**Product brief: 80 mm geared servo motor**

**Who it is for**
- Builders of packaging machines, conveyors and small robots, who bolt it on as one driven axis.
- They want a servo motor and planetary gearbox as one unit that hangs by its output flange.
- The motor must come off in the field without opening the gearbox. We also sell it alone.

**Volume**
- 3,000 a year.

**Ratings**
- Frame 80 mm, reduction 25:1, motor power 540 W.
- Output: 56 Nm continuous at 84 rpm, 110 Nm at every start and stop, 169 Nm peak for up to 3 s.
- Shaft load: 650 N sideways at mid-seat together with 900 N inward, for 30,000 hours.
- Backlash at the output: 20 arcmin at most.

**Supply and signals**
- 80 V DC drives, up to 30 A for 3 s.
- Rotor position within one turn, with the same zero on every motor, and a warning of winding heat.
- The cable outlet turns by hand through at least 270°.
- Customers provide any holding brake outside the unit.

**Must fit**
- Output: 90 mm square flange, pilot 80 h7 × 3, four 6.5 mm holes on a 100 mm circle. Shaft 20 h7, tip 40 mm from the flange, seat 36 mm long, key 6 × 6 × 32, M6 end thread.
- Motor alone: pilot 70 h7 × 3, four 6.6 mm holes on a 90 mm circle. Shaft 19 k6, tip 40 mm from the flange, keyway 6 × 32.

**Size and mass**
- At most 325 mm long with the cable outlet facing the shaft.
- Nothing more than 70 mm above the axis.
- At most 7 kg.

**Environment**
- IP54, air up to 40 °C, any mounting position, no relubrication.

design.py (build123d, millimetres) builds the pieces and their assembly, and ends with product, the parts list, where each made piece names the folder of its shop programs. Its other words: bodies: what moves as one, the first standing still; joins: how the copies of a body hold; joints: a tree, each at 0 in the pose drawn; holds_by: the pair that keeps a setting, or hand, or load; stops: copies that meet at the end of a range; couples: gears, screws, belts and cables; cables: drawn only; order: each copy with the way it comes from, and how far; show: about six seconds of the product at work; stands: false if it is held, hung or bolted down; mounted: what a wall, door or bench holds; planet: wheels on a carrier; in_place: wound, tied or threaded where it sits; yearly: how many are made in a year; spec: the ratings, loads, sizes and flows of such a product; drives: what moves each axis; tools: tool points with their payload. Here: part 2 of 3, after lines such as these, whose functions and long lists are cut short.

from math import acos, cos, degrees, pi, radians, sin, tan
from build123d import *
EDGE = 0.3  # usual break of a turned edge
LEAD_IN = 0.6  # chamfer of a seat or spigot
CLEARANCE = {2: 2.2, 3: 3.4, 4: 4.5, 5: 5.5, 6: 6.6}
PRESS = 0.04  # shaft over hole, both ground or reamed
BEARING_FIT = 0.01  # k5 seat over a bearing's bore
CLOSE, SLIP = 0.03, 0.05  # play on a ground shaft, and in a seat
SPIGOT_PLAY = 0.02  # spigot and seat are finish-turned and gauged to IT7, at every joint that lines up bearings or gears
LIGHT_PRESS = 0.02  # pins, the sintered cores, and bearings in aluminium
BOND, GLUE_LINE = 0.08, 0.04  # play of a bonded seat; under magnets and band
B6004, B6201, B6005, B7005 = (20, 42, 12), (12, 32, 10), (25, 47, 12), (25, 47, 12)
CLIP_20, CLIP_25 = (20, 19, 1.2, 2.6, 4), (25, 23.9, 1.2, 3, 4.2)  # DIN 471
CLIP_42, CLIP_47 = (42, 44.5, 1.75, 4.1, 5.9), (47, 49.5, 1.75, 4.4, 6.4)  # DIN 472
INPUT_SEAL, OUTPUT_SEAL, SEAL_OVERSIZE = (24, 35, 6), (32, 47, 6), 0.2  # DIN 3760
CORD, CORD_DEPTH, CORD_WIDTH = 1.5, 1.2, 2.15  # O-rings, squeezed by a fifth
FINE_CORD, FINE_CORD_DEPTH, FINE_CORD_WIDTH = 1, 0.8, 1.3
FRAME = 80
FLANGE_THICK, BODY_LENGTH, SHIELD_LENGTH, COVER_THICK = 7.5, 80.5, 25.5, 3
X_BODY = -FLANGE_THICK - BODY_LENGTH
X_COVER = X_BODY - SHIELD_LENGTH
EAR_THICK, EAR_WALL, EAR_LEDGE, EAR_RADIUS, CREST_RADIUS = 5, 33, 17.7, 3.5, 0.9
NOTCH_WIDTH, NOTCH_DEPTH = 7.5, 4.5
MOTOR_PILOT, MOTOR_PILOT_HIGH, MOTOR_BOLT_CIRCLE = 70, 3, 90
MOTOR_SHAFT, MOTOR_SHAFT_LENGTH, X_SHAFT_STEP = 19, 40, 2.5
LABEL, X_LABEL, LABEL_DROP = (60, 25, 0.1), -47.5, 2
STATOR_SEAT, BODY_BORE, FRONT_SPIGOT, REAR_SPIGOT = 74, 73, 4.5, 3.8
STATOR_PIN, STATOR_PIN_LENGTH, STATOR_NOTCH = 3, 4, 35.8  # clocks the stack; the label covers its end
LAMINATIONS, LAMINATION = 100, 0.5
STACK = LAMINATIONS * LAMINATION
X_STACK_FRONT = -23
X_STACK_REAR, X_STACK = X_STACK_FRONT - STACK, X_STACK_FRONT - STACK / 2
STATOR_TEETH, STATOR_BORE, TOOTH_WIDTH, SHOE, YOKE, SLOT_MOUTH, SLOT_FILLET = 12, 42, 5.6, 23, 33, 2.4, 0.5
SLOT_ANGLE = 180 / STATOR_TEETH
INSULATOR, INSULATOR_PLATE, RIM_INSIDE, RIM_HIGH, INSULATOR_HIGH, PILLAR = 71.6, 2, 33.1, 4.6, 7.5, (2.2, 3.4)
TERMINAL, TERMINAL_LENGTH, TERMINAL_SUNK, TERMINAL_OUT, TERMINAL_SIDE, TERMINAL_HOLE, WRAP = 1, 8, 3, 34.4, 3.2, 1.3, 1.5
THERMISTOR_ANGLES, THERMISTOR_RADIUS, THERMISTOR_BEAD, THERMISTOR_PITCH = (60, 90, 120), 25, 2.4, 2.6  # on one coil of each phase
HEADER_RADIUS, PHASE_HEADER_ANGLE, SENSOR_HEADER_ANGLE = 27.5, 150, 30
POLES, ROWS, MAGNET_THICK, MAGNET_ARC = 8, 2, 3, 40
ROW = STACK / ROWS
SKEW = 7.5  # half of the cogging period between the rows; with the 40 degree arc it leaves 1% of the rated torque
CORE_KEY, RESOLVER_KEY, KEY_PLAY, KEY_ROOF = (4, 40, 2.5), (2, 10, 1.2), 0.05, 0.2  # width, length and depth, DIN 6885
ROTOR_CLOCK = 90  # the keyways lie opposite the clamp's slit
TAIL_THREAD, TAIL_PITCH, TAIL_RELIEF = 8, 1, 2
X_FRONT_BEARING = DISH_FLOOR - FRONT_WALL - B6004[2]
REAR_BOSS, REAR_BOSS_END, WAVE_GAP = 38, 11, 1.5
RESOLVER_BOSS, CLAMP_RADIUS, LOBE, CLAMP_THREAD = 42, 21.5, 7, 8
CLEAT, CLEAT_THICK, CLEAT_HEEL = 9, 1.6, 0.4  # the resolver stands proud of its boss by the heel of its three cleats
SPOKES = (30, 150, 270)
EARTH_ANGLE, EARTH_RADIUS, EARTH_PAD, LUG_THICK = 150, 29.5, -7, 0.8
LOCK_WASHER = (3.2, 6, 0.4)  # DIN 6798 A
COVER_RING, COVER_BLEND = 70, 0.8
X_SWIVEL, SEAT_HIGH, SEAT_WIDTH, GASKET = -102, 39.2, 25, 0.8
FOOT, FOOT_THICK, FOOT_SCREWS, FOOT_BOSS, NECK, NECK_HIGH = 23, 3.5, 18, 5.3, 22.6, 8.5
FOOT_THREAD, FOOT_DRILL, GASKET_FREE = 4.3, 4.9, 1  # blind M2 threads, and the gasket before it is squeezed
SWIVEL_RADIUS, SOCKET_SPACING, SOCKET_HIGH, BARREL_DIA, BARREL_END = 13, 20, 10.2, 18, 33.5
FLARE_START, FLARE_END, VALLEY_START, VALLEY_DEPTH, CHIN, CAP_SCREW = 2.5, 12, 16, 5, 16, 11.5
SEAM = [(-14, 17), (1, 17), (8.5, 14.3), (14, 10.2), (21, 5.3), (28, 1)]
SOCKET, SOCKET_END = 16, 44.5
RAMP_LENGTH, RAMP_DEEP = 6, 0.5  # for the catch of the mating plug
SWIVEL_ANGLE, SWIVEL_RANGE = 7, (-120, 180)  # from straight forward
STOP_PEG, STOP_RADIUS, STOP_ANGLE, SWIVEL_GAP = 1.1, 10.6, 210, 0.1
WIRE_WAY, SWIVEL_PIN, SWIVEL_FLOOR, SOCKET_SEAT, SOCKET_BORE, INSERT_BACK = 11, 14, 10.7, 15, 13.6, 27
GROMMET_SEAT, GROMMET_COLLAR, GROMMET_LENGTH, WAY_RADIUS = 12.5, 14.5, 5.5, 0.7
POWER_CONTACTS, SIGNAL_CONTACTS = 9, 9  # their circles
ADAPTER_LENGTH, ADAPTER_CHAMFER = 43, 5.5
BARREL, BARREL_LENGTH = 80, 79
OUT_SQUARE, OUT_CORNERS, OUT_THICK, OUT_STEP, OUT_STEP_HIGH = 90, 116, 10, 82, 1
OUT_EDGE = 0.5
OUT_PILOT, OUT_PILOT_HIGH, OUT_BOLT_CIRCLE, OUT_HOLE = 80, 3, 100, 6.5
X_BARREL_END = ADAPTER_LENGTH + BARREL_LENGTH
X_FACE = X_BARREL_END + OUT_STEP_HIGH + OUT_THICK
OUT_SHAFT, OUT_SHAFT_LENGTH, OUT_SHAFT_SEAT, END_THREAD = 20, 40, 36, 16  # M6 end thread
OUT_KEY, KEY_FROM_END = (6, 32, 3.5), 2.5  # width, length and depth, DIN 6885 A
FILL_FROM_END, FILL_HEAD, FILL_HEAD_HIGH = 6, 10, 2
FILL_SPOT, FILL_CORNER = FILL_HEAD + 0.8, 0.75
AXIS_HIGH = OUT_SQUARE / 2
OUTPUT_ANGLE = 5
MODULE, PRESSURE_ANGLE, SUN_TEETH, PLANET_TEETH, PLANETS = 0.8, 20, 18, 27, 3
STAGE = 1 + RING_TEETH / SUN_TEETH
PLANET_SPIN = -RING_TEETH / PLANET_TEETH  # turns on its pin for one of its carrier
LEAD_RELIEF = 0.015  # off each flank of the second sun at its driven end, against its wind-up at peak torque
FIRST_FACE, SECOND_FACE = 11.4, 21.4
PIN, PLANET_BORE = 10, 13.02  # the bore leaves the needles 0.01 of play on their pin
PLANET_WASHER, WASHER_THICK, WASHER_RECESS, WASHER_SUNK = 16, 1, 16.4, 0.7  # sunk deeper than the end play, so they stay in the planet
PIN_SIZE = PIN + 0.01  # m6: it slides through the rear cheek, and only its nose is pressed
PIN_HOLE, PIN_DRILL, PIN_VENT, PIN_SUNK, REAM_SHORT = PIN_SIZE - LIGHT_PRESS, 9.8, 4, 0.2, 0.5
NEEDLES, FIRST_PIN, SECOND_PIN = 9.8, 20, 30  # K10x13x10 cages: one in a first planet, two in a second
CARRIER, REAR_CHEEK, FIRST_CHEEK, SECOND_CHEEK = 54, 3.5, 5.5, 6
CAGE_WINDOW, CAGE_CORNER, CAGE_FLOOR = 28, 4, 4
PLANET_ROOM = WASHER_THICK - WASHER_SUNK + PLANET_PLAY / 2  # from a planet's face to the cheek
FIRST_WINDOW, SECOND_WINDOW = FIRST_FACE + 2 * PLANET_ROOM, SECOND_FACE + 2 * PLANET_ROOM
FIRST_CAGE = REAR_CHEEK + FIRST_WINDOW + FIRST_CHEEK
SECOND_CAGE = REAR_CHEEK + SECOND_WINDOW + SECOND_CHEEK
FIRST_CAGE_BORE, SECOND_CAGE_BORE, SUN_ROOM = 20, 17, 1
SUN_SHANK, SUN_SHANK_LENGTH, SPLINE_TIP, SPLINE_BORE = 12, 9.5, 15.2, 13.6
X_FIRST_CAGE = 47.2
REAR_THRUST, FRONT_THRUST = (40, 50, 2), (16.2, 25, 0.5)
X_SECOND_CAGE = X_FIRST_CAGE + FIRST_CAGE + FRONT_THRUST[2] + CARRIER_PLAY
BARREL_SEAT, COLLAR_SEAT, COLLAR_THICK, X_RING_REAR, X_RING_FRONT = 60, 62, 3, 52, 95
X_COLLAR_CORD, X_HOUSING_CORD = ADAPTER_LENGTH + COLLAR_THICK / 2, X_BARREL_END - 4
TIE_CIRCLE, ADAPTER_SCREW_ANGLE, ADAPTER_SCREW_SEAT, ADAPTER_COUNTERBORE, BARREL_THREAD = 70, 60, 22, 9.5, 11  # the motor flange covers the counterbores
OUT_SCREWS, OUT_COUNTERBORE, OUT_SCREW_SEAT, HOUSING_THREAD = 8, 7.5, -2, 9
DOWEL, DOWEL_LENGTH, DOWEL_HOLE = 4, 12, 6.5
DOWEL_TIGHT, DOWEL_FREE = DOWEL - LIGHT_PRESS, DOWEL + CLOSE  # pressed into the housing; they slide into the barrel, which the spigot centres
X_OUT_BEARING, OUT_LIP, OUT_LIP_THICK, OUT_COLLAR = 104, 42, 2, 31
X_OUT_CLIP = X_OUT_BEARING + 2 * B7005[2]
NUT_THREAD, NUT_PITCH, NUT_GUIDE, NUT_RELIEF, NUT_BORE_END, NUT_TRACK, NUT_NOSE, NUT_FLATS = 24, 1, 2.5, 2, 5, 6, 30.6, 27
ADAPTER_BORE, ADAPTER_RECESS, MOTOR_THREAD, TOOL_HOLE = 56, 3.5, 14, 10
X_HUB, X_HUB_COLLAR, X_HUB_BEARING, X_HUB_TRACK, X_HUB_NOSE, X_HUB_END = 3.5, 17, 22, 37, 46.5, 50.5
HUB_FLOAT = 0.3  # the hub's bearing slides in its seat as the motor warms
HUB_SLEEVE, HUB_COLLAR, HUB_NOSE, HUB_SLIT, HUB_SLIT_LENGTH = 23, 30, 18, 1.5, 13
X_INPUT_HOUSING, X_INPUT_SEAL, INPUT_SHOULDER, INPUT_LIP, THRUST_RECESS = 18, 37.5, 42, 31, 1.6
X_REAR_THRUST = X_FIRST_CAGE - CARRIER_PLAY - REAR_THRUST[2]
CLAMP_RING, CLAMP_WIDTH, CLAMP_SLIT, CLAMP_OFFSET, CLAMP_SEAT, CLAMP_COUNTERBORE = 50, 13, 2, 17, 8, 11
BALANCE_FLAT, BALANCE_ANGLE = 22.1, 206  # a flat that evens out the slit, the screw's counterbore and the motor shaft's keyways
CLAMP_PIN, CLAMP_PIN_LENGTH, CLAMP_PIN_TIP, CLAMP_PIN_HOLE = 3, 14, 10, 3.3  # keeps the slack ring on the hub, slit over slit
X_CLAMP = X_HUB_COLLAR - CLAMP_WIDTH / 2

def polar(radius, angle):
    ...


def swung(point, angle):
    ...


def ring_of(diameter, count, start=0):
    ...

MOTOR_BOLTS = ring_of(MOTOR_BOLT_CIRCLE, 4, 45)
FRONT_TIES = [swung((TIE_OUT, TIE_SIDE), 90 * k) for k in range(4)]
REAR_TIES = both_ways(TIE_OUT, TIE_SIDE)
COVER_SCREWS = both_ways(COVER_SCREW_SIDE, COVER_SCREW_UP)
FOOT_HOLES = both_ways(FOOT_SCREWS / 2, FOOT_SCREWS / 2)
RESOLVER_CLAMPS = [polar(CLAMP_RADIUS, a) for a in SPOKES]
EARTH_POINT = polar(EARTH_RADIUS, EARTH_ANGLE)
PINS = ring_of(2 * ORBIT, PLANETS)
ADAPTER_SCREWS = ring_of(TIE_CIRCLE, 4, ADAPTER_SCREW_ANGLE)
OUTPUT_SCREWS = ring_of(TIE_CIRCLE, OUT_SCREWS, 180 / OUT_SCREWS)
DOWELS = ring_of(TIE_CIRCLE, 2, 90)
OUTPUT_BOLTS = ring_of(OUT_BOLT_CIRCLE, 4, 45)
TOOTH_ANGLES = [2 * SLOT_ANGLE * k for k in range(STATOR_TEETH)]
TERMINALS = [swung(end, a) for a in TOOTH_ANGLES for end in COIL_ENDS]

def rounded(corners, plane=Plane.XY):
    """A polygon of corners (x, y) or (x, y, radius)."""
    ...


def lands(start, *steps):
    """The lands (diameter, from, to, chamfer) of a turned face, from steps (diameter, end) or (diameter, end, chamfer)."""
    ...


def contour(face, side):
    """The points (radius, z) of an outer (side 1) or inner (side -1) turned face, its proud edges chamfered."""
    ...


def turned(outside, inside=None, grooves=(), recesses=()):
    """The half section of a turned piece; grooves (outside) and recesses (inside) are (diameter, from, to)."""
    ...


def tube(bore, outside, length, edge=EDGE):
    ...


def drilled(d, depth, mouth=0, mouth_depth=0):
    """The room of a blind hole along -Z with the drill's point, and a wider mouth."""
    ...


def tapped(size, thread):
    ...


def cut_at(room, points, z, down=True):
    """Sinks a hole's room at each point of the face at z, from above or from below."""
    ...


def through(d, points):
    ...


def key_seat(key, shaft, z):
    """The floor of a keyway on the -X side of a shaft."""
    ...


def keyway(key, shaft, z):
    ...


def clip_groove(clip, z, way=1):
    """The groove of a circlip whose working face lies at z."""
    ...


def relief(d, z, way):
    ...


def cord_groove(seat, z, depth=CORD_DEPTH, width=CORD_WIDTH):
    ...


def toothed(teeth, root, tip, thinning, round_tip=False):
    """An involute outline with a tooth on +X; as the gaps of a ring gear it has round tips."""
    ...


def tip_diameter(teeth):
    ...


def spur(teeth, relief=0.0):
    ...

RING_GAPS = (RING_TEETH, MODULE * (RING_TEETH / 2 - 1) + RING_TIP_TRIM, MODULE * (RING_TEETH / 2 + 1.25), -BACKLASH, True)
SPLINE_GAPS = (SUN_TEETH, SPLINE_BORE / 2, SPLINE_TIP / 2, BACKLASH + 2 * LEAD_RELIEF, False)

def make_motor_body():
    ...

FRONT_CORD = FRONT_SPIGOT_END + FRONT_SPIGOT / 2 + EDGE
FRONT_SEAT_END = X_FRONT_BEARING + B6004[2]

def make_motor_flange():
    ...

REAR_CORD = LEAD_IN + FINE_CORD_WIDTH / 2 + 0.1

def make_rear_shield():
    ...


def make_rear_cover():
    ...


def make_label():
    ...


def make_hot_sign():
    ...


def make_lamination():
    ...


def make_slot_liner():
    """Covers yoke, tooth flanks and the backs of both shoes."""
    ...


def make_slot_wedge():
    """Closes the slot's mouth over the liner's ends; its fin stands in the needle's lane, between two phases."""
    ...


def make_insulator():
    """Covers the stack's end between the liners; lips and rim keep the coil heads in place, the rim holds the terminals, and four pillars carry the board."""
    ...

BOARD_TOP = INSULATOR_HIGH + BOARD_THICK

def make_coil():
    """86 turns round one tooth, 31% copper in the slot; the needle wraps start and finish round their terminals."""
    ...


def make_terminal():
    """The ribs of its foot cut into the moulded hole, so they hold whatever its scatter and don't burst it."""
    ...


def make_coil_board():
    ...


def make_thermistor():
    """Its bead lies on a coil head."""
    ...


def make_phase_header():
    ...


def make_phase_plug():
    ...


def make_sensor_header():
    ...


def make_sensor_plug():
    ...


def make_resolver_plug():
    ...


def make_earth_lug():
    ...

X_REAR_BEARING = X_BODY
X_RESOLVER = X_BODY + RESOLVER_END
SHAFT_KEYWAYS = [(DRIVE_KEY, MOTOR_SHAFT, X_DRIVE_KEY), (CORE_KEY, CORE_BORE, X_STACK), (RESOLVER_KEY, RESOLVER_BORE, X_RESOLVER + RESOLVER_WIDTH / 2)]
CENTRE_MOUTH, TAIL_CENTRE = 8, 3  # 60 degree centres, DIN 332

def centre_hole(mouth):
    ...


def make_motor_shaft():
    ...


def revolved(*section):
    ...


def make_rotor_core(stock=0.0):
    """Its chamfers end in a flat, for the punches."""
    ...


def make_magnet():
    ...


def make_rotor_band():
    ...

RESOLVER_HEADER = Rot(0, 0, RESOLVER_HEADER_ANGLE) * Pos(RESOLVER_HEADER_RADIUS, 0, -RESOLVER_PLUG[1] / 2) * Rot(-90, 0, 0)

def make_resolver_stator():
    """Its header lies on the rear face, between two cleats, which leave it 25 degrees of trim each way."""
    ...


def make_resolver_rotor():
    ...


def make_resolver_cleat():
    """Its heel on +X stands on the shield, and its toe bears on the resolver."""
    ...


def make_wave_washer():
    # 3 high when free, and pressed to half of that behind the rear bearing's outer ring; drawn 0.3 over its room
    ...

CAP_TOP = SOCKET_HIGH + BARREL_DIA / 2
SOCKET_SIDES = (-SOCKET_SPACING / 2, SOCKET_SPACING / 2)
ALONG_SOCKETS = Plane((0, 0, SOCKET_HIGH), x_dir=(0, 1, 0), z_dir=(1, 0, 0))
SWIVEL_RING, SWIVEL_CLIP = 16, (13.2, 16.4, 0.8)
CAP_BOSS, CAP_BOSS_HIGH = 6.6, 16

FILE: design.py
def make_connector_gasket():
    with BuildPart() as gasket:
        with BuildSketch(Plane.XY.offset(-GASKET / 2)):
            RectangleRounded(FOOT, FOOT, 2.5)
        extrude(amount=GASKET_FREE / 2, both=True)
        Hole(GROMMET_COLLAR / 2 + 0.2)
        through(CLEARANCE[2], FOOT_HOLES)
    return gasket.part


def make_lead_grommet():
    """Its collar lies inside the gasket, and the foot is drawn down onto it."""
    return revolved(lands(-GROMMET_LENGTH, (GROMMET_SEAT + 0.2, 0), (GROMMET_COLLAR, GASKET, 0)), lands(-GROMMET_LENGTH, (WIRE_WAY, GASKET)))


def make_connector_foot():
    with BuildPart() as foot:
        with BuildSketch():
            RectangleRounded(FOOT, FOOT, 2.5)
        extrude(amount=FOOT_THICK)
        with BuildSketch():
            Rectangle(FOOT, FOOT)
            Circle(SWIVEL_RADIUS + 0.5, mode=Mode.INTERSECT)
        extrude(amount=FOOT_BOSS)
        revolve(turned(lands(FOOT_THICK, (NECK, NECK_HIGH, 0), (SWIVEL_PIN, SWIVEL_FLOOR + 1.6)),
                       grooves=[(SWIVEL_CLIP[0], SWIVEL_FLOOR, SWIVEL_FLOOR + SWIVEL_CLIP[2])]), Axis.Z)
        with BuildSketch(Plane.XY.offset(FOOT_THICK)):
            with Locations(*FOOT_HOLES):
                Circle(2.3)
        extrude(amount=NECK_HIGH, mode=Mode.SUBTRACT)
        with Locations((*polar(STOP_RADIUS, STOP_ANGLE), NECK_HIGH)):
            Cylinder(STOP_PEG / 2, 2 * STOP_PEG)
        with BuildSketch(Plane.XY.offset(NECK_HIGH)):
            Circle(SWIVEL_RING / 2 + 1.8)
            Circle(SWIVEL_RING / 2 - 0.2, mode=Mode.SUBTRACT)
        extrude(amount=SWIVEL_GAP - CORD_DEPTH, mode=Mode.SUBTRACT)
        Hole(WIRE_WAY / 2)
        fillet(foot.edges().filter_by(GeomType.CIRCLE).filter_by(lambda e: abs(e.radius - WIRE_WAY / 2) < 1e-6), WAY_RADIUS)
        through(CLEARANCE[2], FOOT_HOLES)
    return foot.part


def connector_form(wall):
    """A round heel that flares into two barrels and clears the foot; with a wall, the room inside."""
    heel, half = SWIVEL_RADIUS - wall, (SOCKET_SPACING + BARREL_DIA) / 2 - wall + 0.1
    with BuildPart() as form:
        with BuildSketch():
            Circle(heel)
            side = [(0, heel), (FLARE_START + wall / 2, heel), (FLARE_END + wall / 2, half), (BARREL_END, half)]
            add(rounded(side + [(x, -y) for x, y in reversed(side)]))
        extrude(amount=CAP_TOP - wall)
        if not wall:
            fillet(form.faces().sort_by(Axis.Z)[-1].edges().filter_by(lambda e: e.center().X < BARREL_END - 1), 1.8)
        with BuildSketch(ALONG_SOCKETS):
            SlotOverall(SOCKET_SPACING + BARREL_DIA - 2 * wall, BARREL_DIA - 2 * wall + 0.02)
        extrude(amount=SOCKET_END, both=True, mode=Mode.INTERSECT)
        under = SWIVEL_FLOOR if wall else NECK_HIGH + SWIVEL_GAP
        revolve(rounded([(0, 0), (18 + wall, 0), (16 + wall, 5 + wall / 2), (SWIVEL_RADIUS + wall / 2, under), (0, under)], Plane.XZ), Axis.Z, mode=Mode.SUBTRACT)
        extrude(rounded([(-FRAME, 0), (CHIN + wall, 0), (CHIN - 2 + wall, 6.5 + wall), (CHIN - 7 + wall, under), (-FRAME, under)], Plane.XZ), FRAME, both=True, mode=Mode.SUBTRACT)
    return form.part


def connector_shell():
    with BuildPart() as valley:
        for way in (1, -1):
            z = SOCKET_HIGH + way * BARREL_DIA / 2
            extrude(rounded([(VALLEY_START, z), (BARREL_END, z - way * VALLEY_DEPTH), (BARREL_END, z + way), (VALLEY_START, z + way)], Plane.XZ), SOCKET_SPACING / 2 - 0.5, both=True)
        with BuildSketch(ALONG_SOCKETS):
            with Locations(*[(y, 0) for y in SOCKET_SIDES]):
                Circle(BARREL_DIA / 2)
        extrude(amount=SOCKET_END, mode=Mode.SUBTRACT)
    with BuildPart() as room:
        with BuildSketch(ALONG_SOCKETS.offset(VALLEY_START)):
            Rectangle(FRAME, FRAME)
        extrude(amount=-FRAME)
        with BuildSketch(ALONG_SOCKETS):
            with Locations(*[(y, 0) for y in SOCKET_SIDES]):
                Circle(SOCKET_SEAT / 2)
        extrude(amount=BARREL_END)
        add(connector_form(1.4), mode=Mode.INTERSECT)
        with Locations((CAP_SCREW, 0, 0)):
            Hole(CAP_BOSS / 2)
    with BuildPart() as shell:
        add(connector_form(0))
        add(valley.part, mode=Mode.SUBTRACT)
        add(room.part, mode=Mode.SUBTRACT)
    return shell.part


def under_seam():
    with BuildPart() as lower:
        extrude(rounded(SEAM + [(SEAM[-1][0], 0), (SEAM[0][0], 0)], Plane.XZ), FRAME / 2, both=True)
        with Locations((CAP_SCREW, 0, 0)):
            Cylinder(CAP_BOSS / 2 + 0.8, CAP_BOSS_HIGH, align=(Align.CENTER, Align.CENTER, Align.MIN))
    return lower.part


def make_connector_housing():
    with BuildPart() as housing:
        add(connector_shell())
        add(under_seam(), mode=Mode.INTERSECT)
        Hole(SWIVEL_PIN / 2 + 0.05)
        through(4, [(CAP_SCREW, 0)])
        with BuildSketch(Plane.XY.offset(NECK_HIGH)):
            with BuildLine(mode=Mode.PRIVATE) as sweep_of_peg:
                CenterArc((0, 0), STOP_RADIUS, STOP_ANGLE - SWIVEL_RANGE[1], SWIVEL_RANGE[1] - SWIVEL_RANGE[0])
            SlotArc(sweep_of_peg.wire(), STOP_PEG + 0.1)
        extrude(amount=STOP_PEG + 0.2, dir=(0, 0, 1), mode=Mode.SUBTRACT)
        with BuildSketch():
            with Locations((-1, SWIVEL_RADIUS + 2), (-1, -SWIVEL_RADIUS - 2)):
                Circle(3)
        extrude(amount=CAP_BOSS_HIGH - 1, mode=Mode.SUBTRACT)
    return housing.part


def make_connector_cap():
    with BuildPart() as cap:
        add(connector_shell())
        add(under_seam(), mode=Mode.SUBTRACT)
        with Locations((CAP_SCREW, 0, CAP_TOP)):
            CounterSinkHole(CLEARANCE[4] / 2, 4.5, counter_sink_angle=90)
    return cap.part


def make_swivel_clip():
    bore, outside, thick = SWIVEL_CLIP
    with BuildPart() as clip:
        with BuildSketch():
            Circle(outside / 2)
            Circle(bore / 2, mode=Mode.SUBTRACT)
            Rectangle(outside, 2, align=(Align.MIN, Align.CENTER), mode=Mode.SUBTRACT)
        extrude(amount=thick)
    return clip.part


def make_socket():
    with BuildPart() as socket:
        revolve(turned(lands(INSERT_BACK, (SOCKET_SEAT, BARREL_END), (SOCKET, SOCKET_END)), lands(INSERT_BACK, (SOCKET_BORE, SOCKET_END)),
                       [(SOCKET - 1, SOCKET_END - 2.2, SOCKET_END - 1.3)]), Axis.Z)
        with BuildSketch(Plane.XY.offset(BARREL_END + 1)):
            with PolarLocations(SOCKET / 2 + 0.4, 4, 20):
                Circle(0.9)
        extrude(amount=7.5, mode=Mode.SUBTRACT)
        top, start = SOCKET / 2, SOCKET_END - 2.2 - RAMP_LENGTH
        extrude(rounded([(top, start), (top, start + RAMP_LENGTH), (top - RAMP_DEEP, start + RAMP_LENGTH)], Plane.YZ), top, both=True, mode=Mode.SUBTRACT)
    return socket.part


def contact_insert(pins):
    with BuildPart() as insert:
        revolve(turned(lands(INSERT_BACK, (SOCKET_BORE, BARREL_END + 1))), Axis.Z)
        with BuildSketch(Plane.XY.offset(BARREL_END + 1)):
            for circle, count, d in pins:
                with Locations(*ring_of(circle, count, 45)):
                    Circle(d / 2)
        extrude(amount=7)
    return insert.part


def make_power_insert():
    return contact_insert([(POWER_CONTACTS, 4, 1.5), (4, 5, 0.6)])


def make_signal_insert():
    return contact_insert([(SIGNAL_CONTACTS, 9, 1), (3.6, 3, 1)])


# Coupling

ADAPTER_CORNERS = [swung(p, 90 * k) for k in range(4) for p in ((FRAME / 2, FRAME / 2 - ADAPTER_CHAMFER), (FRAME / 2 - ADAPTER_CHAMFER, FRAME / 2))]
ADAPTER_INSIDE = lands(0, (MOTOR_PILOT + SPIGOT_PLAY, ADAPTER_RECESS), (ADAPTER_BORE, ADAPTER_LENGTH, LEAD_IN))


def make_adapter():
    with BuildPart() as adapter:
        extrude(rounded(ADAPTER_CORNERS), ADAPTER_LENGTH)
        revolve(rounded([(0, 0), *contour(ADAPTER_INSIDE, -1), (0, ADAPTER_LENGTH)], Plane.XZ), Axis.Z, mode=Mode.SUBTRACT)
        cut_at(tapped(6, MOTOR_THREAD), MOTOR_BOLTS, 0, down=False)
        with Locations(*[Location((x, y, 0), (180, 0, 0)) for x, y in ADAPTER_SCREWS]):
            CounterBoreHole(CLEARANCE[5] / 2, ADAPTER_COUNTERBORE / 2, ADAPTER_SCREW_SEAT)
        with BuildSketch(Plane.YZ):
            with Locations((CLAMP_OFFSET, X_CLAMP)):
                Circle(TOOL_HOLE / 2)
        extrude(amount=FRAME, mode=Mode.SUBTRACT)
    return adapter.part


def make_access_plug():
    return revolved(lands(-6, (TOOL_HOLE + 0.2, 0), (TOOL_HOLE + 3, 1)), lands(-6, (TOOL_HOLE - 2, -0.2, 0), (0, 1)))


HUB_FLOOR = MOTOR_SHAFT_LENGTH + 1
HUB_OUTSIDE = lands(0, (HUB_SLEEVE, X_HUB_COLLAR - X_HUB), (HUB_COLLAR, X_HUB_BEARING - X_HUB), (B6005[0] + BEARING_FIT, X_HUB_TRACK - X_HUB, LEAD_IN),
                    (INPUT_SEAL[0], X_HUB_NOSE - X_HUB, LEAD_IN), (HUB_NOSE, X_HUB_END - X_HUB))
HUB_INSIDE = lands(0, (MOTOR_SHAFT + SPIGOT_PLAY, HUB_FLOOR - X_HUB), (SUN_SHANK, X_HUB_END - X_HUB))
HUB_GROOVES = [relief(B6005[0], X_HUB_BEARING - X_HUB, 1), clip_groove(CLIP_25, X_HUB_BEARING + B6005[2] - X_HUB)]


def radial_hole(d, z):
    """From the axis out along +Y."""
    with BuildSketch(Plane.XZ) as hole:
        with Locations((0, z)):
            Circle(d / 2)
    extrude(hole.sketch, -FRAME, mode=Mode.SUBTRACT)


def make_clamp_hub():
    """The seal's track lies under the bearing's bore, so the bearing passes it without touching."""
    with BuildPart() as hub:
        revolve(turned(HUB_OUTSIDE, HUB_INSIDE, HUB_GROOVES), Axis.Z)
        Box(FRAME, HUB_SLIT, 2 * HUB_SLIT_LENGTH, mode=Mode.SUBTRACT)
        radial_hole(CLAMP_PIN_HOLE, X_CLAMP - X_HUB)
    return hub.part


CLAMP_SECTION = tube(HUB_SLEEVE + SLIP, CLAMP_RING, CLAMP_WIDTH, 0.4)


def make_clamp_ring():
    """Slit on +X; its screw comes down along -Y from a counterbore, whose walls tie the lug to the ring."""
    across = Plane((CLAMP_OFFSET, 0, CLAMP_WIDTH / 2), x_dir=(1, 0, 0), z_dir=(0, 1, 0))
    with BuildPart() as ring:
        revolve(turned(*CLAMP_SECTION), Axis.Z)
        with BuildSketch():
            Rectangle(CLAMP_RING, CLAMP_SLIT, align=(Align.MIN, Align.CENTER))
            with PolarLocations(BALANCE_FLAT, 1, BALANCE_ANGLE):
                Rectangle(CLAMP_RING, CLAMP_RING, align=(Align.MIN, Align.CENTER))
        extrude(amount=CLAMP_WIDTH, mode=Mode.SUBTRACT)
        for d, start, length in ((CLAMP_COUNTERBORE, CLAMP_SEAT, CLAMP_RING), (CLEARANCE[6], 0, CLAMP_RING), (6, 0, -CLAMP_RING)):
            with BuildSketch(across.offset(start)):
                Circle(d / 2)
            extrude(amount=length, mode=Mode.SUBTRACT)
        radial_hole(CLAMP_PIN - LIGHT_PRESS, CLAMP_WIDTH / 2)
    return ring.part


def from_station(start, *steps):
    """Lands whose ends are given as stations, on a piece that begins at start."""
    return lands(0, *[(step[0], step[1] - start, *step[2:]) for step in steps])


X_INPUT_END = X_REAR_THRUST + THRUST_RECESS
X_HUB_CLIP = X_HUB_BEARING + B6005[2]
INPUT_OUTSIDE = from_station(X_INPUT_HOUSING, (ADAPTER_BORE + PRESS, ADAPTER_LENGTH, LEAD_IN), (COLLAR_SEAT - SPIGOT_PLAY, ADAPTER_LENGTH + COLLAR_THICK), (ADAPTER_BORE, X_INPUT_END, 0.1))
INPUT_INSIDE = from_station(X_INPUT_HOUSING, (B6005[1] + CLOSE, X_HUB_CLIP), (INPUT_SHOULDER, X_HUB_CLIP + 2), (INPUT_SEAL[1], X_INPUT_SEAL + INPUT_SEAL[2], LEAD_IN),
                            (INPUT_LIP, X_REAR_THRUST), (REAR_THRUST[1] + BOND, X_INPUT_END))
INPUT_GROOVES = [cord_groove(COLLAR_SEAT, X_COLLAR_CORD - X_INPUT_HOUSING, FINE_CORD_DEPTH, FINE_CORD_WIDTH)]
INPUT_RECESSES = [clip_groove(CLIP_47, X_HUB_BEARING - HUB_FLOAT - X_INPUT_HOUSING, -1)]


def make_input_housing():
    return revolved(INPUT_OUTSIDE, INPUT_INSIDE, INPUT_GROOVES, INPUT_RECESSES)


# Gears and carriers

X_FIRST_PLANETS = X_FIRST_CAGE + REAR_CHEEK + PLANET_ROOM
X_SECOND_PLANETS = X_SECOND_CAGE + REAR_CHEEK + PLANET_ROOM
X_FIRST_SUN = X_HUB_END - SUN_SHANK_LENGTH
X_SECOND_SUN = X_FIRST_CAGE + FIRST_CAGE - FIRST_CHEEK
FIRST_SUN_BLANK = from_station(X_FIRST_SUN, (SUN_SHANK + PRESS, X_HUB_END, LEAD_IN), (tip_diameter(SUN_TEETH), X_FIRST_PLANETS + FIRST_FACE))
SECOND_SUN_BLANK = from_station(X_SECOND_SUN, (SPLINE_TIP + PRESS, X_SECOND_SUN + FIRST_CHEEK), (tip_diameter(SUN_TEETH), X_SECOND_PLANETS + SECOND_FACE))


def planet_blank(face):
    return lands(0, (tip_diameter(PLANET_TEETH), face)), lands(0, (WASHER_RECESS, WASHER_SUNK, 0.1), (PLANET_BORE, face - WASHER_SUNK, 0.2), (WASHER_RECESS, face, 0.1))


def gear(teeth, *blank):
    with BuildPart() as wheel:
        revolve(turned(*blank), Axis.Z)
        extrude(spur(teeth), FRAME, both=True, mode=Mode.INTERSECT)
    return wheel.part


def make_first_sun():
    return gear(SUN_TEETH, FIRST_SUN_BLANK)


def make_second_sun():
    """Its teeth run on, turned down, as the spline that is pressed into the first carrier; they are thinner toward it by the lead relief."""
    with BuildPart() as sun:
        revolve(turned(SECOND_SUN_BLANK), Axis.Z)
        loft([Pos(0, 0, -EDGE) * spur(SUN_TEETH, LEAD_RELIEF), Pos(0, 0, SECOND_SUN_BLANK[-1][2] + EDGE) * spur(SUN_TEETH)], ruled=True, mode=Mode.INTERSECT)
    return sun.part


def make_first_planet():
    return gear(PLANET_TEETH, *planet_blank(FIRST_FACE))


def make_second_planet():
    return gear(PLANET_TEETH, *planet_blank(SECOND_FACE))


def cage_windows(height, pin):
    """Three windows for the planets, and the pin holes, which end in a vented floor in the front cheek."""
    for k in range(PLANETS):
        with BuildSketch(Plane.YZ.rotated((0, 0, k * 360 / PLANETS)).offset(CAGE_FLOOR)) as window:
            with Locations((0, REAR_CHEEK + height / 2)):
                RectangleRounded(CAGE_WINDOW, height, CAGE_CORNER)
        extrude(window.sketch, CARRIER, mode=Mode.SUBTRACT)
    floor = pin + PIN_SUNK
    hole = lands(0, (PIN_SIZE, REAR_CHEEK + 1), (PIN_HOLE, floor - REAM_SHORT, 0), (PIN_DRILL, floor, 0), (PIN_VENT, floor + 2 * SECOND_CHEEK, 0))
    with BuildPart(mode=Mode.PRIVATE) as room:
        revolve(rounded([(0, 0), *contour(hole, -1), (0, hole[-1][2])], Plane.XZ), Axis.Z)
    cut_at(room.part, PINS, 0)


FIRST_CARRIER_SECTION = lands(0, (CARRIER, FIRST_CAGE)), lands(0, (FIRST_CAGE_BORE, FIRST_CAGE - FIRST_CHEEK), (SPLINE_BORE, FIRST_CAGE))


def make_first_carrier():
    with BuildPart() as carrier:
        revolve(turned(*FIRST_CARRIER_SECTION), Axis.Z)
        cage_windows(FIRST_WINDOW, FIRST_PIN)
        extrude(toothed(*SPLINE_GAPS), FIRST_CAGE, mode=Mode.SUBTRACT)
    return carrier.part


X_TIP = X_FACE + OUT_SHAFT_LENGTH
OUTPUT_LENGTH = X_TIP - X_SECOND_CAGE
SUN_BORE_DEPTH = REAR_CHEEK + SECOND_WINDOW + SUN_ROOM
X_NUT_END = X_TIP - OUT_SHAFT_SEAT
OUTPUT_OUTSIDE = from_station(X_SECOND_CAGE, (CARRIER, X_SECOND_CAGE + SECOND_CAGE), (OUT_COLLAR, X_OUT_BEARING), (B7005[0] + BEARING_FIT, X_OUT_CLIP + NUT_GUIDE, LEAD_IN),
                              (NUT_THREAD, X_NUT_END, 0.7), (OUT_SHAFT, X_TIP, 0.8))
OUTPUT_INSIDE = lands(0, (SECOND_CAGE_BORE, SUN_BORE_DEPTH), (0, OUTPUT_LENGTH))
OUTPUT_GROOVES = [relief(B7005[0], X_OUT_BEARING - X_SECOND_CAGE, 1), (NUT_THREAD - 1.5 * NUT_PITCH, OUTPUT_OUTSIDE[2][2], OUTPUT_OUTSIDE[2][2] + NUT_RELIEF)]
OUT_KEYWAY = OUT_KEY, OUT_SHAFT, OUTPUT_LENGTH - KEY_FROM_END - OUT_KEY[1] / 2


def make_output_carrier():
    with BuildPart() as carrier:
        revolve(turned(OUTPUT_OUTSIDE, OUTPUT_INSIDE, OUTPUT_GROOVES), Axis.Z)
        cage_windows(SECOND_WINDOW, SECOND_PIN)
        keyway(*OUT_KEYWAY)
        cut_at(tapped(6, END_THREAD), [(0, 0)], OUTPUT_LENGTH)
        cut_at(centre_hole(CENTRE_MOUTH), [(0, 0)], OUTPUT_LENGTH)
    return carrier.part


BARREL_OUTSIDE = lands(0, (BARREL, BARREL_LENGTH))
BARREL_INSIDE = from_station(ADAPTER_LENGTH, (COLLAR_SEAT, ADAPTER_LENGTH + COLLAR_THICK + 0.1), (BARREL_SEAT, X_RING_REAR), (2 * RING_GAPS[1], X_RING_FRONT), (BARREL_SEAT, X_BARREL_END, LEAD_IN))
FILL_SEAT = Plane((FILL_HEAD_HIGH - BARREL / 2, 0, FILL_FROM_END), x_dir=(0, 1, 0), z_dir=(-1, 0, 0))


def make_barrel():
    with BuildPart() as barrel:
        revolve(turned(BARREL_OUTSIDE, BARREL_INSIDE), Axis.Z)
        extrude(toothed(*RING_GAPS), BARREL_LENGTH, mode=Mode.SUBTRACT)
        cut_at(tapped(5, BARREL_THREAD), ADAPTER_SCREWS, 0, down=False)
        cut_at(tapped(4, HOUSING_THREAD), OUTPUT_SCREWS, BARREL_LENGTH)
        cut_at(drilled(DOWEL_FREE, DOWEL_HOLE), DOWELS, BARREL_LENGTH)
        with BuildPart(mode=Mode.PRIVATE) as filler:
            revolve(rounded([(0, -12), (2.5, -12), (2.5, 0), (FILL_SPOT / 2, 0, FILL_CORNER), (FILL_SPOT / 2, FILL_HEAD_HIGH), (0, FILL_HEAD_HIGH)], Plane.XZ), Axis.Z)
        add(Location(FILL_SEAT) * filler.part, mode=Mode.SUBTRACT)
    return barrel.part


HOUSING_REAR, HOUSING_JOINT = X_OUT_BEARING - OUT_LIP_THICK - X_FACE, X_BARREL_END - X_FACE
HOUSING_OUTSIDE = lands(HOUSING_REAR, (BARREL_SEAT - SPIGOT_PLAY, HOUSING_JOINT, LEAD_IN), (OUT_STEP, -OUT_THICK), (OUT_CORNERS, 0), (OUT_PILOT, OUT_PILOT_HIGH))
HOUSING_INSIDE = lands(HOUSING_REAR, (OUT_LIP, X_OUT_BEARING - X_FACE), (B7005[1] - LIGHT_PRESS, OUT_PILOT_HIGH, LEAD_IN))
HOUSING_GROOVES = [cord_groove(BARREL_SEAT, X_HOUSING_CORD - X_FACE)]
HOUSING_RECESSES = [clip_groove(CLIP_47, X_OUT_CLIP - X_FACE)]

def make_output_housing():
    with BuildPart() as square:
        Box(OUT_SQUARE, OUT_SQUARE, OUT_THICK, align=(Align.CENTER, Align.CENTER, Align.MAX))
        chamfer(square.edges().filter_by(Plane.XY), OUT_EDGE)
        Cylinder(OUT_STEP / 2 + 1, OUT_SQUARE)
    with BuildPart() as housing:
        revolve(turned(HOUSING_OUTSIDE, HOUSING_INSIDE, HOUSING_GROOVES, HOUSING_RECESSES), Axis.Z)
        add(square.part, mode=Mode.INTERSECT)
        through(OUT_HOLE, OUTPUT_BOLTS)
        chamfer(housing.edges(Select.LAST).filter_by(GeomType.CIRCLE), OUT_EDGE)
        with Locations(*[(x, y, OUT_PILOT_HIGH) for x, y in OUTPUT_SCREWS]):
            CounterBoreHole(CLEARANCE[4] / 2, OUT_COUNTERBORE / 2, OUT_PILOT_HIGH - OUT_SCREW_SEAT)
        through(DOWEL_TIGHT, DOWELS)
    return housing.part


NUT_LENGTH = X_NUT_END - X_OUT_CLIP
NUT_OUTSIDE = lands(0, (OUTPUT_SEAL[0], NUT_TRACK), (NUT_NOSE, NUT_LENGTH))
NUT_INSIDE = lands(0, (B7005[0] + BEARING_FIT + CLOSE, NUT_BORE_END), (NUT_THREAD, NUT_LENGTH, 0))


def make_bearing_nut():
    """Closes the gap between the matched inner rings, which preloads them; it centres on their seat, and its hardened rim is the seal's track."""
    with BuildPart() as nut:
        revolve(turned(NUT_OUTSIDE, NUT_INSIDE), Axis.Z)
        with BuildSketch(Plane.XY.offset(NUT_TRACK)):
            Circle(NUT_NOSE)
            RegularPolygon(NUT_FLATS / 2, 6, major_radius=False, mode=Mode.SUBTRACT)
        extrude(amount=NUT_LENGTH, mode=Mode.SUBTRACT)
    return nut.part


# Standard parts

def raceway(size, play, mode):
    bore, outside, width = size
    with Locations((0, 0, width / 2)):
        Torus((bore + outside) / 4, (outside - bore) / 8 + play, mode=mode)


def inner_ring(size):
    bore, outside, width = size
    with BuildPart() as ring:
        revolve(turned(lands(0, (bore + 0.32 * (outside - bore), width, 0)), lands(0, (bore, width))), Axis.Z)
        raceway(size, 0.05, Mode.SUBTRACT)
    return ring.part


def outer_ring(size):
    """The outer ring, with the balls and shields."""
    bore, outside, width = size
    with BuildPart() as ring:
        revolve(turned(lands(0, (outside, width)), lands(0, (bore + 0.32 * (outside - bore) + 0.5, width, 0))), Axis.Z)
        raceway(size, 0, Mode.ADD)
    return ring.part


def circlip(size):
    seat, groove, thick, back, lug = size
    way = 1 if groove < seat else -1
    with BuildPart() as clip:
        with BuildSketch():
            for k, (x, r) in enumerate([(-way * back / 5, groove / 2 + way * back * 0.8), (0, groove / 2)][::way]):
                with Locations((x, 0)):
                    Circle(r, mode=Mode.SUBTRACT if k else Mode.ADD)
            eyes = [polar(groove / 2 + way * lug * 0.52, hand * degrees(lug * 1.5 / (groove + way * lug))) for hand in (1, -1)]
            with Locations(*eyes):
                Circle(lug * 0.46)
                Circle(lug * 0.22, mode=Mode.SUBTRACT)
            Rectangle(groove, lug * 0.8, align=(Align.MIN, Align.CENTER), mode=Mode.SUBTRACT)
        extrude(amount=thick)
    return clip.part


def lip_seal(size):
    """Closed side at z = 0; the lip grips the shaft by 0.15."""
    shaft, outside, width = size[0] / 2, (size[1] + SEAL_OVERSIZE) / 2, size[2]
    with BuildPart() as seal:
        revolve(rounded([(shaft + 0.6, 0), (outside - EDGE, 0), (outside, EDGE), (outside, width - EDGE), (outside - EDGE, width), (outside - 1.4, width), (outside - 1.4, 1.4),
                         (shaft + 1.8, 1.4), (shaft + 1.8, width - 0.8), (shaft + 0.6, width - 0.8), (shaft - 0.15, width - 1.8), (shaft + 0.6, 1.4)], Plane.XZ), Axis.Z)
    return seal.part


def o_ring(middle, cord=CORD):
    with BuildPart() as ring:
        Torus(middle / 2, cord / 2)
    return ring.part


def washer(bore, outside, thick):
    return revolved(*tube(bore, outside, thick, 0))


def make_needle_cage():
    return revolved(*tube(PIN + 0.04, PLANET_BORE, NEEDLES, 0.2))


def dowel(d, length):
    return revolved(lands(0, (d, length, d / 20 + 0.2)))


def cap_screw(d, length):
    head, key = {3: (5.5, 2.5), 4: (7, 3), 5: (8.5, 4), 6: (10, 5)}[d]
    with BuildPart() as screw:
        revolve(rounded([(0, -length), (d * 0.38, -length), (d / 2, d * 0.12 - length), (d / 2, 0), (head / 2, 0), (head / 2, d * 0.9), (head / 2 - d / 12, d), (0, d)], Plane.XZ), Axis.Z)
        with BuildSketch(Plane.XY.offset(d)):
            RegularPolygon(key / 2, 6, major_radius=False)
        extrude(amount=-d * 0.55, mode=Mode.SUBTRACT)
    return screw.part


def make_foot_screw():
    with BuildPart() as screw:
        revolve(rounded([(0, -8), (0.75, -8), (1, -7.75), (1, 0), (2, 0), (2, 1.6, 0.9), (0, 1.6)], Plane.XZ), Axis.Z)
        with Locations((0, 0, 1.6)):
            Box(2, 0.5, 2, mode=Mode.SUBTRACT)
            Box(0.5, 2, 2, mode=Mode.SUBTRACT)
    return screw.part


def make_cap_screw():
    with BuildPart() as screw:
        revolve(rounded([(0, -10), (1.6, -10), (2, -9.6), (2, -2.48), (4.48, 0), (0, 0)], Plane.XZ), Axis.Z)
        with BuildSketch():
            RegularPolygon(1.25, 6, major_radius=False)
        extrude(amount=-1.8, mode=Mode.SUBTRACT)
    return screw.part


def make_fill_plug():
    with BuildPart() as screw:
        revolve(turned(lands(-6, (5, 0, 0.5), (FILL_HEAD, FILL_HEAD_HIGH))), Axis.Z)
        with BuildSketch(Plane.XY.offset(FILL_HEAD_HIGH)):
            Circle(2.25)
            with PolarLocations(2.45, 6):
                Circle(0.85, mode=Mode.SUBTRACT)
        extrude(amount=-1.8, mode=Mode.SUBTRACT)
    return screw.part


def make_resolver_nut():
    with BuildPart() as nut:
        with BuildSketch():
            RegularPolygon(6.5, 6, major_radius=False)
        extrude(amount=4)
        revolve(turned(lands(0, (15.1, 4, 1)), lands(0, (TAIL_THREAD, 4, 0))), Axis.Z, mode=Mode.INTERSECT)
    return nut.part


def parallel_key(size):
    width, length, _ = size
    with BuildPart() as key:
        with BuildSketch():
            SlotOverall(length, width)
        extrude(amount=width)
        chamfer(key.edges().filter_by(Plane.XY), max(width / 20, KEY_ROOF))
    return key.part


# Places

FLIP = Rot(180, 0, 0)


def at(x, spot=(0, 0), turn=0):
    """A piece's Z along the axis at station x; spot lies in the frame that is turned."""
    return Location(Plane((x, 0, AXIS_HIGH), x_dir=(0, 1, 0), z_dir=(1, 0, 0))) * Rot(0, 0, turn) * Pos(*spot)


def planet_place(x, k, carrier):
    return at(x, PINS[k], carrier) * Rot(0, 0, PLANET_SPIN * carrier)


FIRST_ANGLE, ROTOR_ANGLE = OUTPUT_ANGLE * STAGE, OUTPUT_ANGLE * STAGE**2
STATOR = at(X_STACK_REAR) * FLIP
SLOTS = [STATOR * Rot(0, 0, a + SLOT_ANGLE) * Pos(0, 0, -STACK / 2) for a in TOOTH_ANGLES]
CORES = [at(X_STACK_REAR, turn=ROTOR_CLOCK - SKEW / 2), at(X_STACK_FRONT, turn=ROTOR_CLOCK + SKEW / 2) * FLIP]
MAGNET_PLACES = [(X_STACK_REAR + j * ROW, (j - 0.5) * SKEW + k * 360 / POLES) for j in range(ROWS) for k in range(POLES)]
ROTOR = at(0, turn=ROTOR_CLOCK)
CONNECTOR = Pos(X_SWIVEL, 0, AXIS_HIGH + SEAT_HIGH + GASKET)
SWIVEL = CONNECTOR * Rot(0, 0, SWIVEL_ANGLE)
CLAMP = at(X_HUB_COLLAR, turn=90) * FLIP
PHASE_HEADER, SENSOR_HEADER = (STATOR * Rot(0, 0, a) * Pos(HEADER_RADIUS, 0, BOARD_TOP) * Rot(0, 0, 90) for a in (PHASE_HEADER_ANGLE, SENSOR_HEADER_ANGLE))
RESOLVER_SOCKET = at(X_RESOLVER) * RESOLVER_HEADER
EARTH_LUG = at(X_BODY + EARTH_PAD - LOCK_WASHER[2], EARTH_POINT) * Rot(0, 0, EARTH_ANGLE + 100) * FLIP
SOCKETS = [SWIVEL * Location(ALONG_SOCKETS) * Pos(y, 0) for y in SOCKET_SIDES]
PLANET_ROWS = [(X_FIRST_PLANETS, FIRST_FACE, FIRST_ANGLE), (X_SECOND_PLANETS, SECOND_FACE, OUTPUT_ANGLE)]

if __name__ == "__main__":
    lamination, liner, coil, insulator, magnet = make_lamination(), make_slot_liner(), make_coil(), make_insulator(), make_magnet()
    wedge, terminal, thermistor, core, lock_washer = make_slot_wedge(), make_terminal(), make_thermistor(), make_rotor_core(), washer(*LOCK_WASHER)
    first_planet, second_planet, socket, foot_screw = make_first_planet(), make_second_planet(), make_socket(), make_foot_screw()
    inner_7005, outer_7005, clip_47 = inner_ring(B7005), outer_ring(B7005), circlip(CLIP_47)
    m3x8, m3x10, m3x12, m4x16, m5x30, m6x20 = (cap_screw(*size) for size in ((3, 8), (3, 10), (3, 12), (4, 16), (5, 30), (6, 20)))
    first_pin, second_pin, housing_dowel = dowel(PIN_SIZE, FIRST_PIN), dowel(PIN_SIZE, SECOND_PIN), dowel(DOWEL, DOWEL_LENGTH)
    needle_cage, planet_washer, cleat = make_needle_cage(), washer(PIN + 0.1, PLANET_WASHER, WASHER_THICK), make_resolver_cleat()
    out_bearings = (X_OUT_BEARING, X_OUT_CLIP - B7005[2])
    assembly = Compound(children=[
        at(X_FACE) * make_output_housing(),  # Output housing-1
        at(ADAPTER_LENGTH) * make_barrel(),  # Barrel-1
        at(0) * make_adapter(),  # Adapter-1
        at(0) * make_motor_flange(),  # Motor flange-1
        at(X_BODY) * make_motor_body(),  # Motor body-1
        at(X_BODY) * make_rear_shield(),  # Rear shield-1
        at(X_COVER) * make_rear_cover(),  # Rear cover-1
        Location((X_LABEL, FRAME / 2, AXIS_HIGH - LABEL_DROP), (-90, 0, 0)) * make_label(),  # Label-1
        Location((X_LABEL, -FRAME / 2, AXIS_HIGH), (90, 0, 0)) * make_hot_sign(),  # Hot surface sign-1
        *[at(-NOTCH_DEPTH, p) * m3x12 for p in FRONT_TIES],  # Flange screw
        *[at(X_BODY - EAR_THICK, p) * FLIP * m3x12 for p in REAR_TIES],  # Shield screw
        *[at(X_COVER - COVER_THICK, p) * FLIP * m3x10 for p in COVER_SCREWS],  # Cover screw
        *[at(-FLANGE_THICK, p) * FLIP * m6x20 for p in MOTOR_BOLTS],  # Motor screw
        at(FRONT_CORD) * o_ring(BODY_BORE - CORD_DEPTH),  # Flange O-ring-1
        at(X_BODY + REAR_CORD) * o_ring(STATOR_SEAT - FINE_CORD_DEPTH, FINE_CORD),  # Shield O-ring-1
        at(X_COVER - CORD_DEPTH / 2) * o_ring(COVER_RING + CORD),  # Cover O-ring-1
        *[STATOR * Pos(0, 0, k * LAMINATION - STACK) * lamination for k in range(LAMINATIONS)],  # Stator lamination
        at(X_STACK, (FRAME / 2, 0)) * Rot(0, -90, 0) * dowel(STATOR_PIN, STATOR_PIN_LENGTH),  # Stator pin-1
        *[place * liner for place in SLOTS],  # Slot liner
        *[place * wedge for place in SLOTS],  # Slot wedge
        STATOR * Pos(0, 0, -STACK) * FLIP * insulator,  # End insulator-1
        STATOR * insulator,  # End insulator-2
        *[STATOR * Pos(*p, RIM_HIGH - TERMINAL_SUNK) * terminal for p in TERMINALS],  # Coil terminal
        *[STATOR * Rot(0, 0, a) * coil for a in TOOTH_ANGLES],  # Stator coil
        STATOR * Pos(0, 0, INSULATOR_HIGH) * make_coil_board(),  # Coil board-1
        *[STATOR * Rot(0, 0, a) * thermistor for a in THERMISTOR_ANGLES],  # Thermistor
        PHASE_HEADER * make_phase_header(),  # Phase header-1
        PHASE_HEADER * make_phase_plug(),  # Phase plug-1
        SENSOR_HEADER * make_sensor_header(),  # Sensor header-1
        SENSOR_HEADER * make_sensor_plug(),  # Sensor plug-1
        EARTH_LUG * make_earth_lug(),  # Earth lug-1
        *[EARTH_LUG * Pos(0, 0, z) * lock_washer for z in (-LOCK_WASHER[2], LUG_THICK)],  # Earth washer
        EARTH_LUG * Pos(0, 0, LUG_THICK + LOCK_WASHER[2]) * m3x8,  # Earth screw-1
        ROTOR * make_motor_shaft(),  # Motor shaft-1
        ROTOR * Location(key_seat(*SHAFT_KEYWAYS[1])) * parallel_key(CORE_KEY),  # Core key-1
        ROTOR * Location(key_seat(*SHAFT_KEYWAYS[2])) * parallel_key(RESOLVER_KEY),  # Resolver key-1
        *[place * core for place in CORES],  # Rotor core
        *[at(x, turn=angle) * magnet for x, angle in MAGNET_PLACES],  # Rotor magnet
        at(X_STACK_REAR) * make_rotor_band(),  # Rotor band-1
        at(X_FRONT_BEARING) * inner_ring(B6004),  # Front bearing inner-1
        at(X_FRONT_BEARING) * outer_ring(B6004),  # Front bearing outer-1
        at(X_FRONT_BEARING - CLIP_42[2]) * circlip(CLIP_42),  # Flange circlip-1
        at(FRONT_SEAT_END, turn=-60) * circlip(CLIP_20),  # Motor shaft circlip-1
        at(X_REAR_BEARING) * inner_ring(B6201),  # Rear bearing inner-1
        at(X_REAR_BEARING) * outer_ring(B6201),  # Rear bearing outer-1
        at(X_REAR_BEARING - WAVE_GAP) * make_wave_washer(),  # Wave washer-1
        at(X_RESOLVER) * make_resolver_stator(),  # Resolver stator-1
        RESOLVER_SOCKET * make_resolver_plug(),  # Resolver plug-1
        at(X_RESOLVER, turn=ROTOR_CLOCK) * make_resolver_rotor(),  # Resolver rotor-1
        at(X_RESOLVER) * FLIP * make_resolver_nut(),  # Resolver nut-1
        *[at(X_RESOLVER, (CLAMP_RADIUS, 0), a) * FLIP * cleat for a in SPOKES],  # Resolver cleat
        *[at(X_RESOLVER - CLEAT_THICK, p) * FLIP * m3x8 for p in RESOLVER_CLAMPS],  # Resolver screw
        CONNECTOR * Pos(0, 0, -GASKET) * make_lead_grommet(),  # Lead grommet-1
        CONNECTOR * make_connector_gasket(),  # Connector gasket-1
        CONNECTOR * make_connector_foot(),  # Connector foot-1
        *[CONNECTOR * Pos(*p, FOOT_THICK) * foot_screw for p in FOOT_HOLES],  # Foot screw
        CONNECTOR * Pos(0, 0, NECK_HIGH + SWIVEL_GAP - CORD_DEPTH / 2) * o_ring(SWIVEL_RING + CORD),  # Swivel O-ring-1
        SWIVEL * make_connector_housing(),  # Connector housing-1
        CONNECTOR * Pos(0, 0, SWIVEL_FLOOR) * Rot(0, 0, 180) * make_swivel_clip(),  # Swivel clip-1
        SWIVEL * make_connector_cap(),  # Connector cap-1
        SWIVEL * Pos(CAP_SCREW, 0, CAP_TOP) * make_cap_screw(),  # Cap screw-1
        *[place * socket for place in SOCKETS],  # Socket
        SOCKETS[0] * make_power_insert(),  # Power insert-1
        SOCKETS[1] * make_signal_insert(),  # Signal insert-1
        at(X_HUB) * Rot(0, 0, -90) * make_clamp_hub(),  # Clamp hub-1
        CLAMP * make_clamp_ring(),  # Clamp ring-1
        CLAMP * Location((CLAMP_OFFSET, CLAMP_SEAT, CLAMP_WIDTH / 2), (-90, 0, 0)) * m6x20,  # Clamp screw-1
        CLAMP * Location((0, CLAMP_PIN_TIP, CLAMP_WIDTH / 2), (-90, 0, 0)) * dowel(CLAMP_PIN, CLAMP_PIN_LENGTH),  # Clamp pin-1
        at(X_CLAMP, (FRAME / 2, CLAMP_OFFSET)) * Rot(0, 90, 0) * make_access_plug(),  # Access plug-1
        at(X_INPUT_HOUSING) * make_input_housing(),  # Input housing-1
        at(X_HUB_BEARING) * inner_ring(B6005),  # Gear bearing inner-1
        at(X_HUB_BEARING) * outer_ring(B6005),  # Gear bearing outer-1
        *[at(x) * inner_7005 for x in out_bearings],  # Output bearing inner
        *[at(x) * outer_7005 for x in out_bearings],  # Output bearing outer
        at(X_HUB_CLIP) * circlip(CLIP_25),  # Shaft circlip-1
        *[at(x) * clip_47 for x in (X_HUB_BEARING - HUB_FLOAT - CLIP_47[2], X_OUT_CLIP)],  # Bore circlip
        at(X_COLLAR_CORD) * o_ring(COLLAR_SEAT - FINE_CORD_DEPTH, FINE_CORD),  # Collar O-ring-1
        at(X_HOUSING_CORD) * o_ring(BARREL_SEAT - CORD_DEPTH),  # Housing O-ring-1
        at(X_INPUT_SEAL) * lip_seal(INPUT_SEAL),  # Input seal-1
        at(X_FACE + OUT_PILOT_HIGH) * FLIP * lip_seal(OUTPUT_SEAL),  # Output seal-1
        *[at(ADAPTER_SCREW_SEAT, p) * FLIP * m5x30 for p in ADAPTER_SCREWS],  # Adapter screw
        at(X_FIRST_SUN, turn=ROTOR_ANGLE) * make_first_sun(),  # First sun-1
        at(X_REAR_THRUST) * revolved(*tube(*REAR_THRUST)),  # Rear thrust washer-1
        at(X_FIRST_CAGE, turn=FIRST_ANGLE) * make_first_carrier(),  # First carrier-1
        *[planet_place(X_FIRST_PLANETS, k, FIRST_ANGLE) * first_planet for k in range(PLANETS)],  # First planet
        *[at(X_FIRST_CAGE + PIN_SUNK, p, FIRST_ANGLE) * first_pin for p in PINS],  # First pin
        at(X_SECOND_SUN, turn=FIRST_ANGLE) * make_second_sun(),  # Second sun-1
        at(X_FIRST_CAGE + FIRST_CAGE) * washer(*FRONT_THRUST),  # Front thrust washer-1
        at(X_SECOND_CAGE, turn=OUTPUT_ANGLE) * make_output_carrier(),  # Output carrier-1
        *[planet_place(X_SECOND_PLANETS, k, OUTPUT_ANGLE) * second_planet for k in range(PLANETS)],  # Second planet
        *[at(X_SECOND_CAGE + PIN_SUNK, p, OUTPUT_ANGLE) * second_pin for p in PINS],  # Second pin
        *[at(x + face / 2 + (j - rows / 2) * NEEDLES, p, turn) * needle_cage for rows, (x, face, turn) in enumerate(PLANET_ROWS, 1) for p in PINS for j in range(rows)],  # Needle cage
        *[at(x + side, p, turn) * planet_washer for x, face, turn in PLANET_ROWS for p in PINS for side in (WASHER_SUNK - WASHER_THICK, face - WASHER_SUNK)],  # Planet washer
        at(X_OUT_CLIP, turn=OUTPUT_ANGLE) * make_bearing_nut(),  # Bearing nut-1
        at(X_SECOND_CAGE, turn=OUTPUT_ANGLE) * Location(key_seat(*OUT_KEYWAY)) * parallel_key(OUT_KEY),  # Key-1
        *[at(X_FACE + OUT_SCREW_SEAT, p) * m4x16 for p in OUTPUT_SCREWS],  # Housing screw
        *[at(X_BARREL_END - DOWEL_LENGTH / 2, p) * housing_dowel for p in DOWELS],  # Dowel
        at(ADAPTER_LENGTH) * Location(FILL_SEAT) * make_fill_plug(),  # Fill plug-1
    ])


# Product data

def copies(name, count, first=1):
    return [f"{name}-{k}" for k in range(first, first + count)]


def made(name, material, finish, **more):
    return {name: {"folder": name.lower().replace(" ", "_"), "material": material, "finish": finish, **more}}


def bought(name, what, **more):
    return {name: {"bought": what, **more}}


def put(names, way, travel, **more):
    return {"put": [names] if isinstance(names, str) else names, "from": list(way), "travel": travel, **more}


def first(name):
    return {"put": [name]}


def group(name, *steps):
    return {"group": name, "steps": list(steps)}


def spot(x, radius=0, angle=0):
    y, z = polar(radius, angle)
    return [x, y, AXIS_HIGH + z]


def outward(angle):
    return [0, *polar(1, angle)]


def hinge(name, on, moves, point):
    return {"name": name, "type": "hinge", "on": on, "moves": moves, "at": point, "axis": FRONT}


FRONT, REAR, UP, FAR, NEAR = [1, 0, 0], [-1, 0, 0], [0, 0, 1], [0, 1, 0], [0, -1, 0]
MOUTH = [*polar(1, SWIVEL_ANGLE), 0]
MOTOR_BLACK, GEAR_STEEL, ALLOY_STEEL = "#262b3a paint", "case-hardening steel 16MnCr5", "alloy steel 42CrMo4"  # 42CrMo4 comes quenched and tempered
YTEC = "ytec twin swivel receptacle, 9-pole power 14 A 630 V and 12-pole signal"
RESOLVER_UNIT = "frameless resolver size 15, 37 x 16, bore 10 with keyway, 7 V 10 kHz, 2-pole, 155 C, with 6-pole latching header"
# Back to back, their lines of contact meet the axis 42 apart
OUTPUT_BEARING = "angular contact ball bearing 7005 B 2RS, 25 x 47 x 12, 40 degrees, matched for light preload"
STAGES = [("first", "First", "first carrier", X_FIRST_PLANETS + FIRST_FACE / 2, FIRST_ANGLE), ("second", "Second", "output", X_SECOND_PLANETS + SECOND_FACE / 2, OUTPUT_ANGLE)]
STACKED, LINERS, COILS = copies("Stator lamination", LAMINATIONS), copies("Slot liner", STATOR_TEETH), copies("Stator coil", STATOR_TEETH)
MAGNETS = copies("Rotor magnet", POLES * ROWS)
WEDGES, COIL_PINS, THERMISTORS = copies("Slot wedge", STATOR_TEETH), copies("Coil terminal", len(TERMINALS)), copies("Thermistor", len(THERMISTOR_ANGLES))


def cages_in(stage, planet):
    return copies("Needle cage", stage + 1, PLANETS * stage + (stage + 1) * planet + 1)


def washers_in(stage, planet):
    return copies("Planet washer", 2, 2 * (PLANETS * stage + planet) + 1)


def planet_steps(stage):
    """Each planet goes through its window as one set, with its needles and both washers greased in; the pins are pressed home on their floors."""
    word, name, _, _, angle = STAGES[stage]
    steps = []
    for k in range(PLANETS):
        steps += [group(f"{word} planet set {k + 1}", first(f"{name} planet-{k + 1}"), *[put(cage, REAR, 25) for cage in cages_in(stage, k)[::-1]],
                        *[put(shim, way, 3) for shim, way in zip(washers_in(stage, k), (REAR, FRONT))]),
                  put(f"@{word} planet set {k + 1}", outward(angle + k * 360 / PLANETS), 30)]
    return steps + [put(copies(f"{name} pin", PLANETS), REAR, 35)]


def on(place, *point):
    return list((place * Pos(*point)).position)


def along(place, *way):
    return list((place * Pos(*way)).position - place.position)


def from_plug(place, size, pin=(0, 0)):
    return [(on(place, *pin, size[-1]), along(place, 0, 0, 1))]
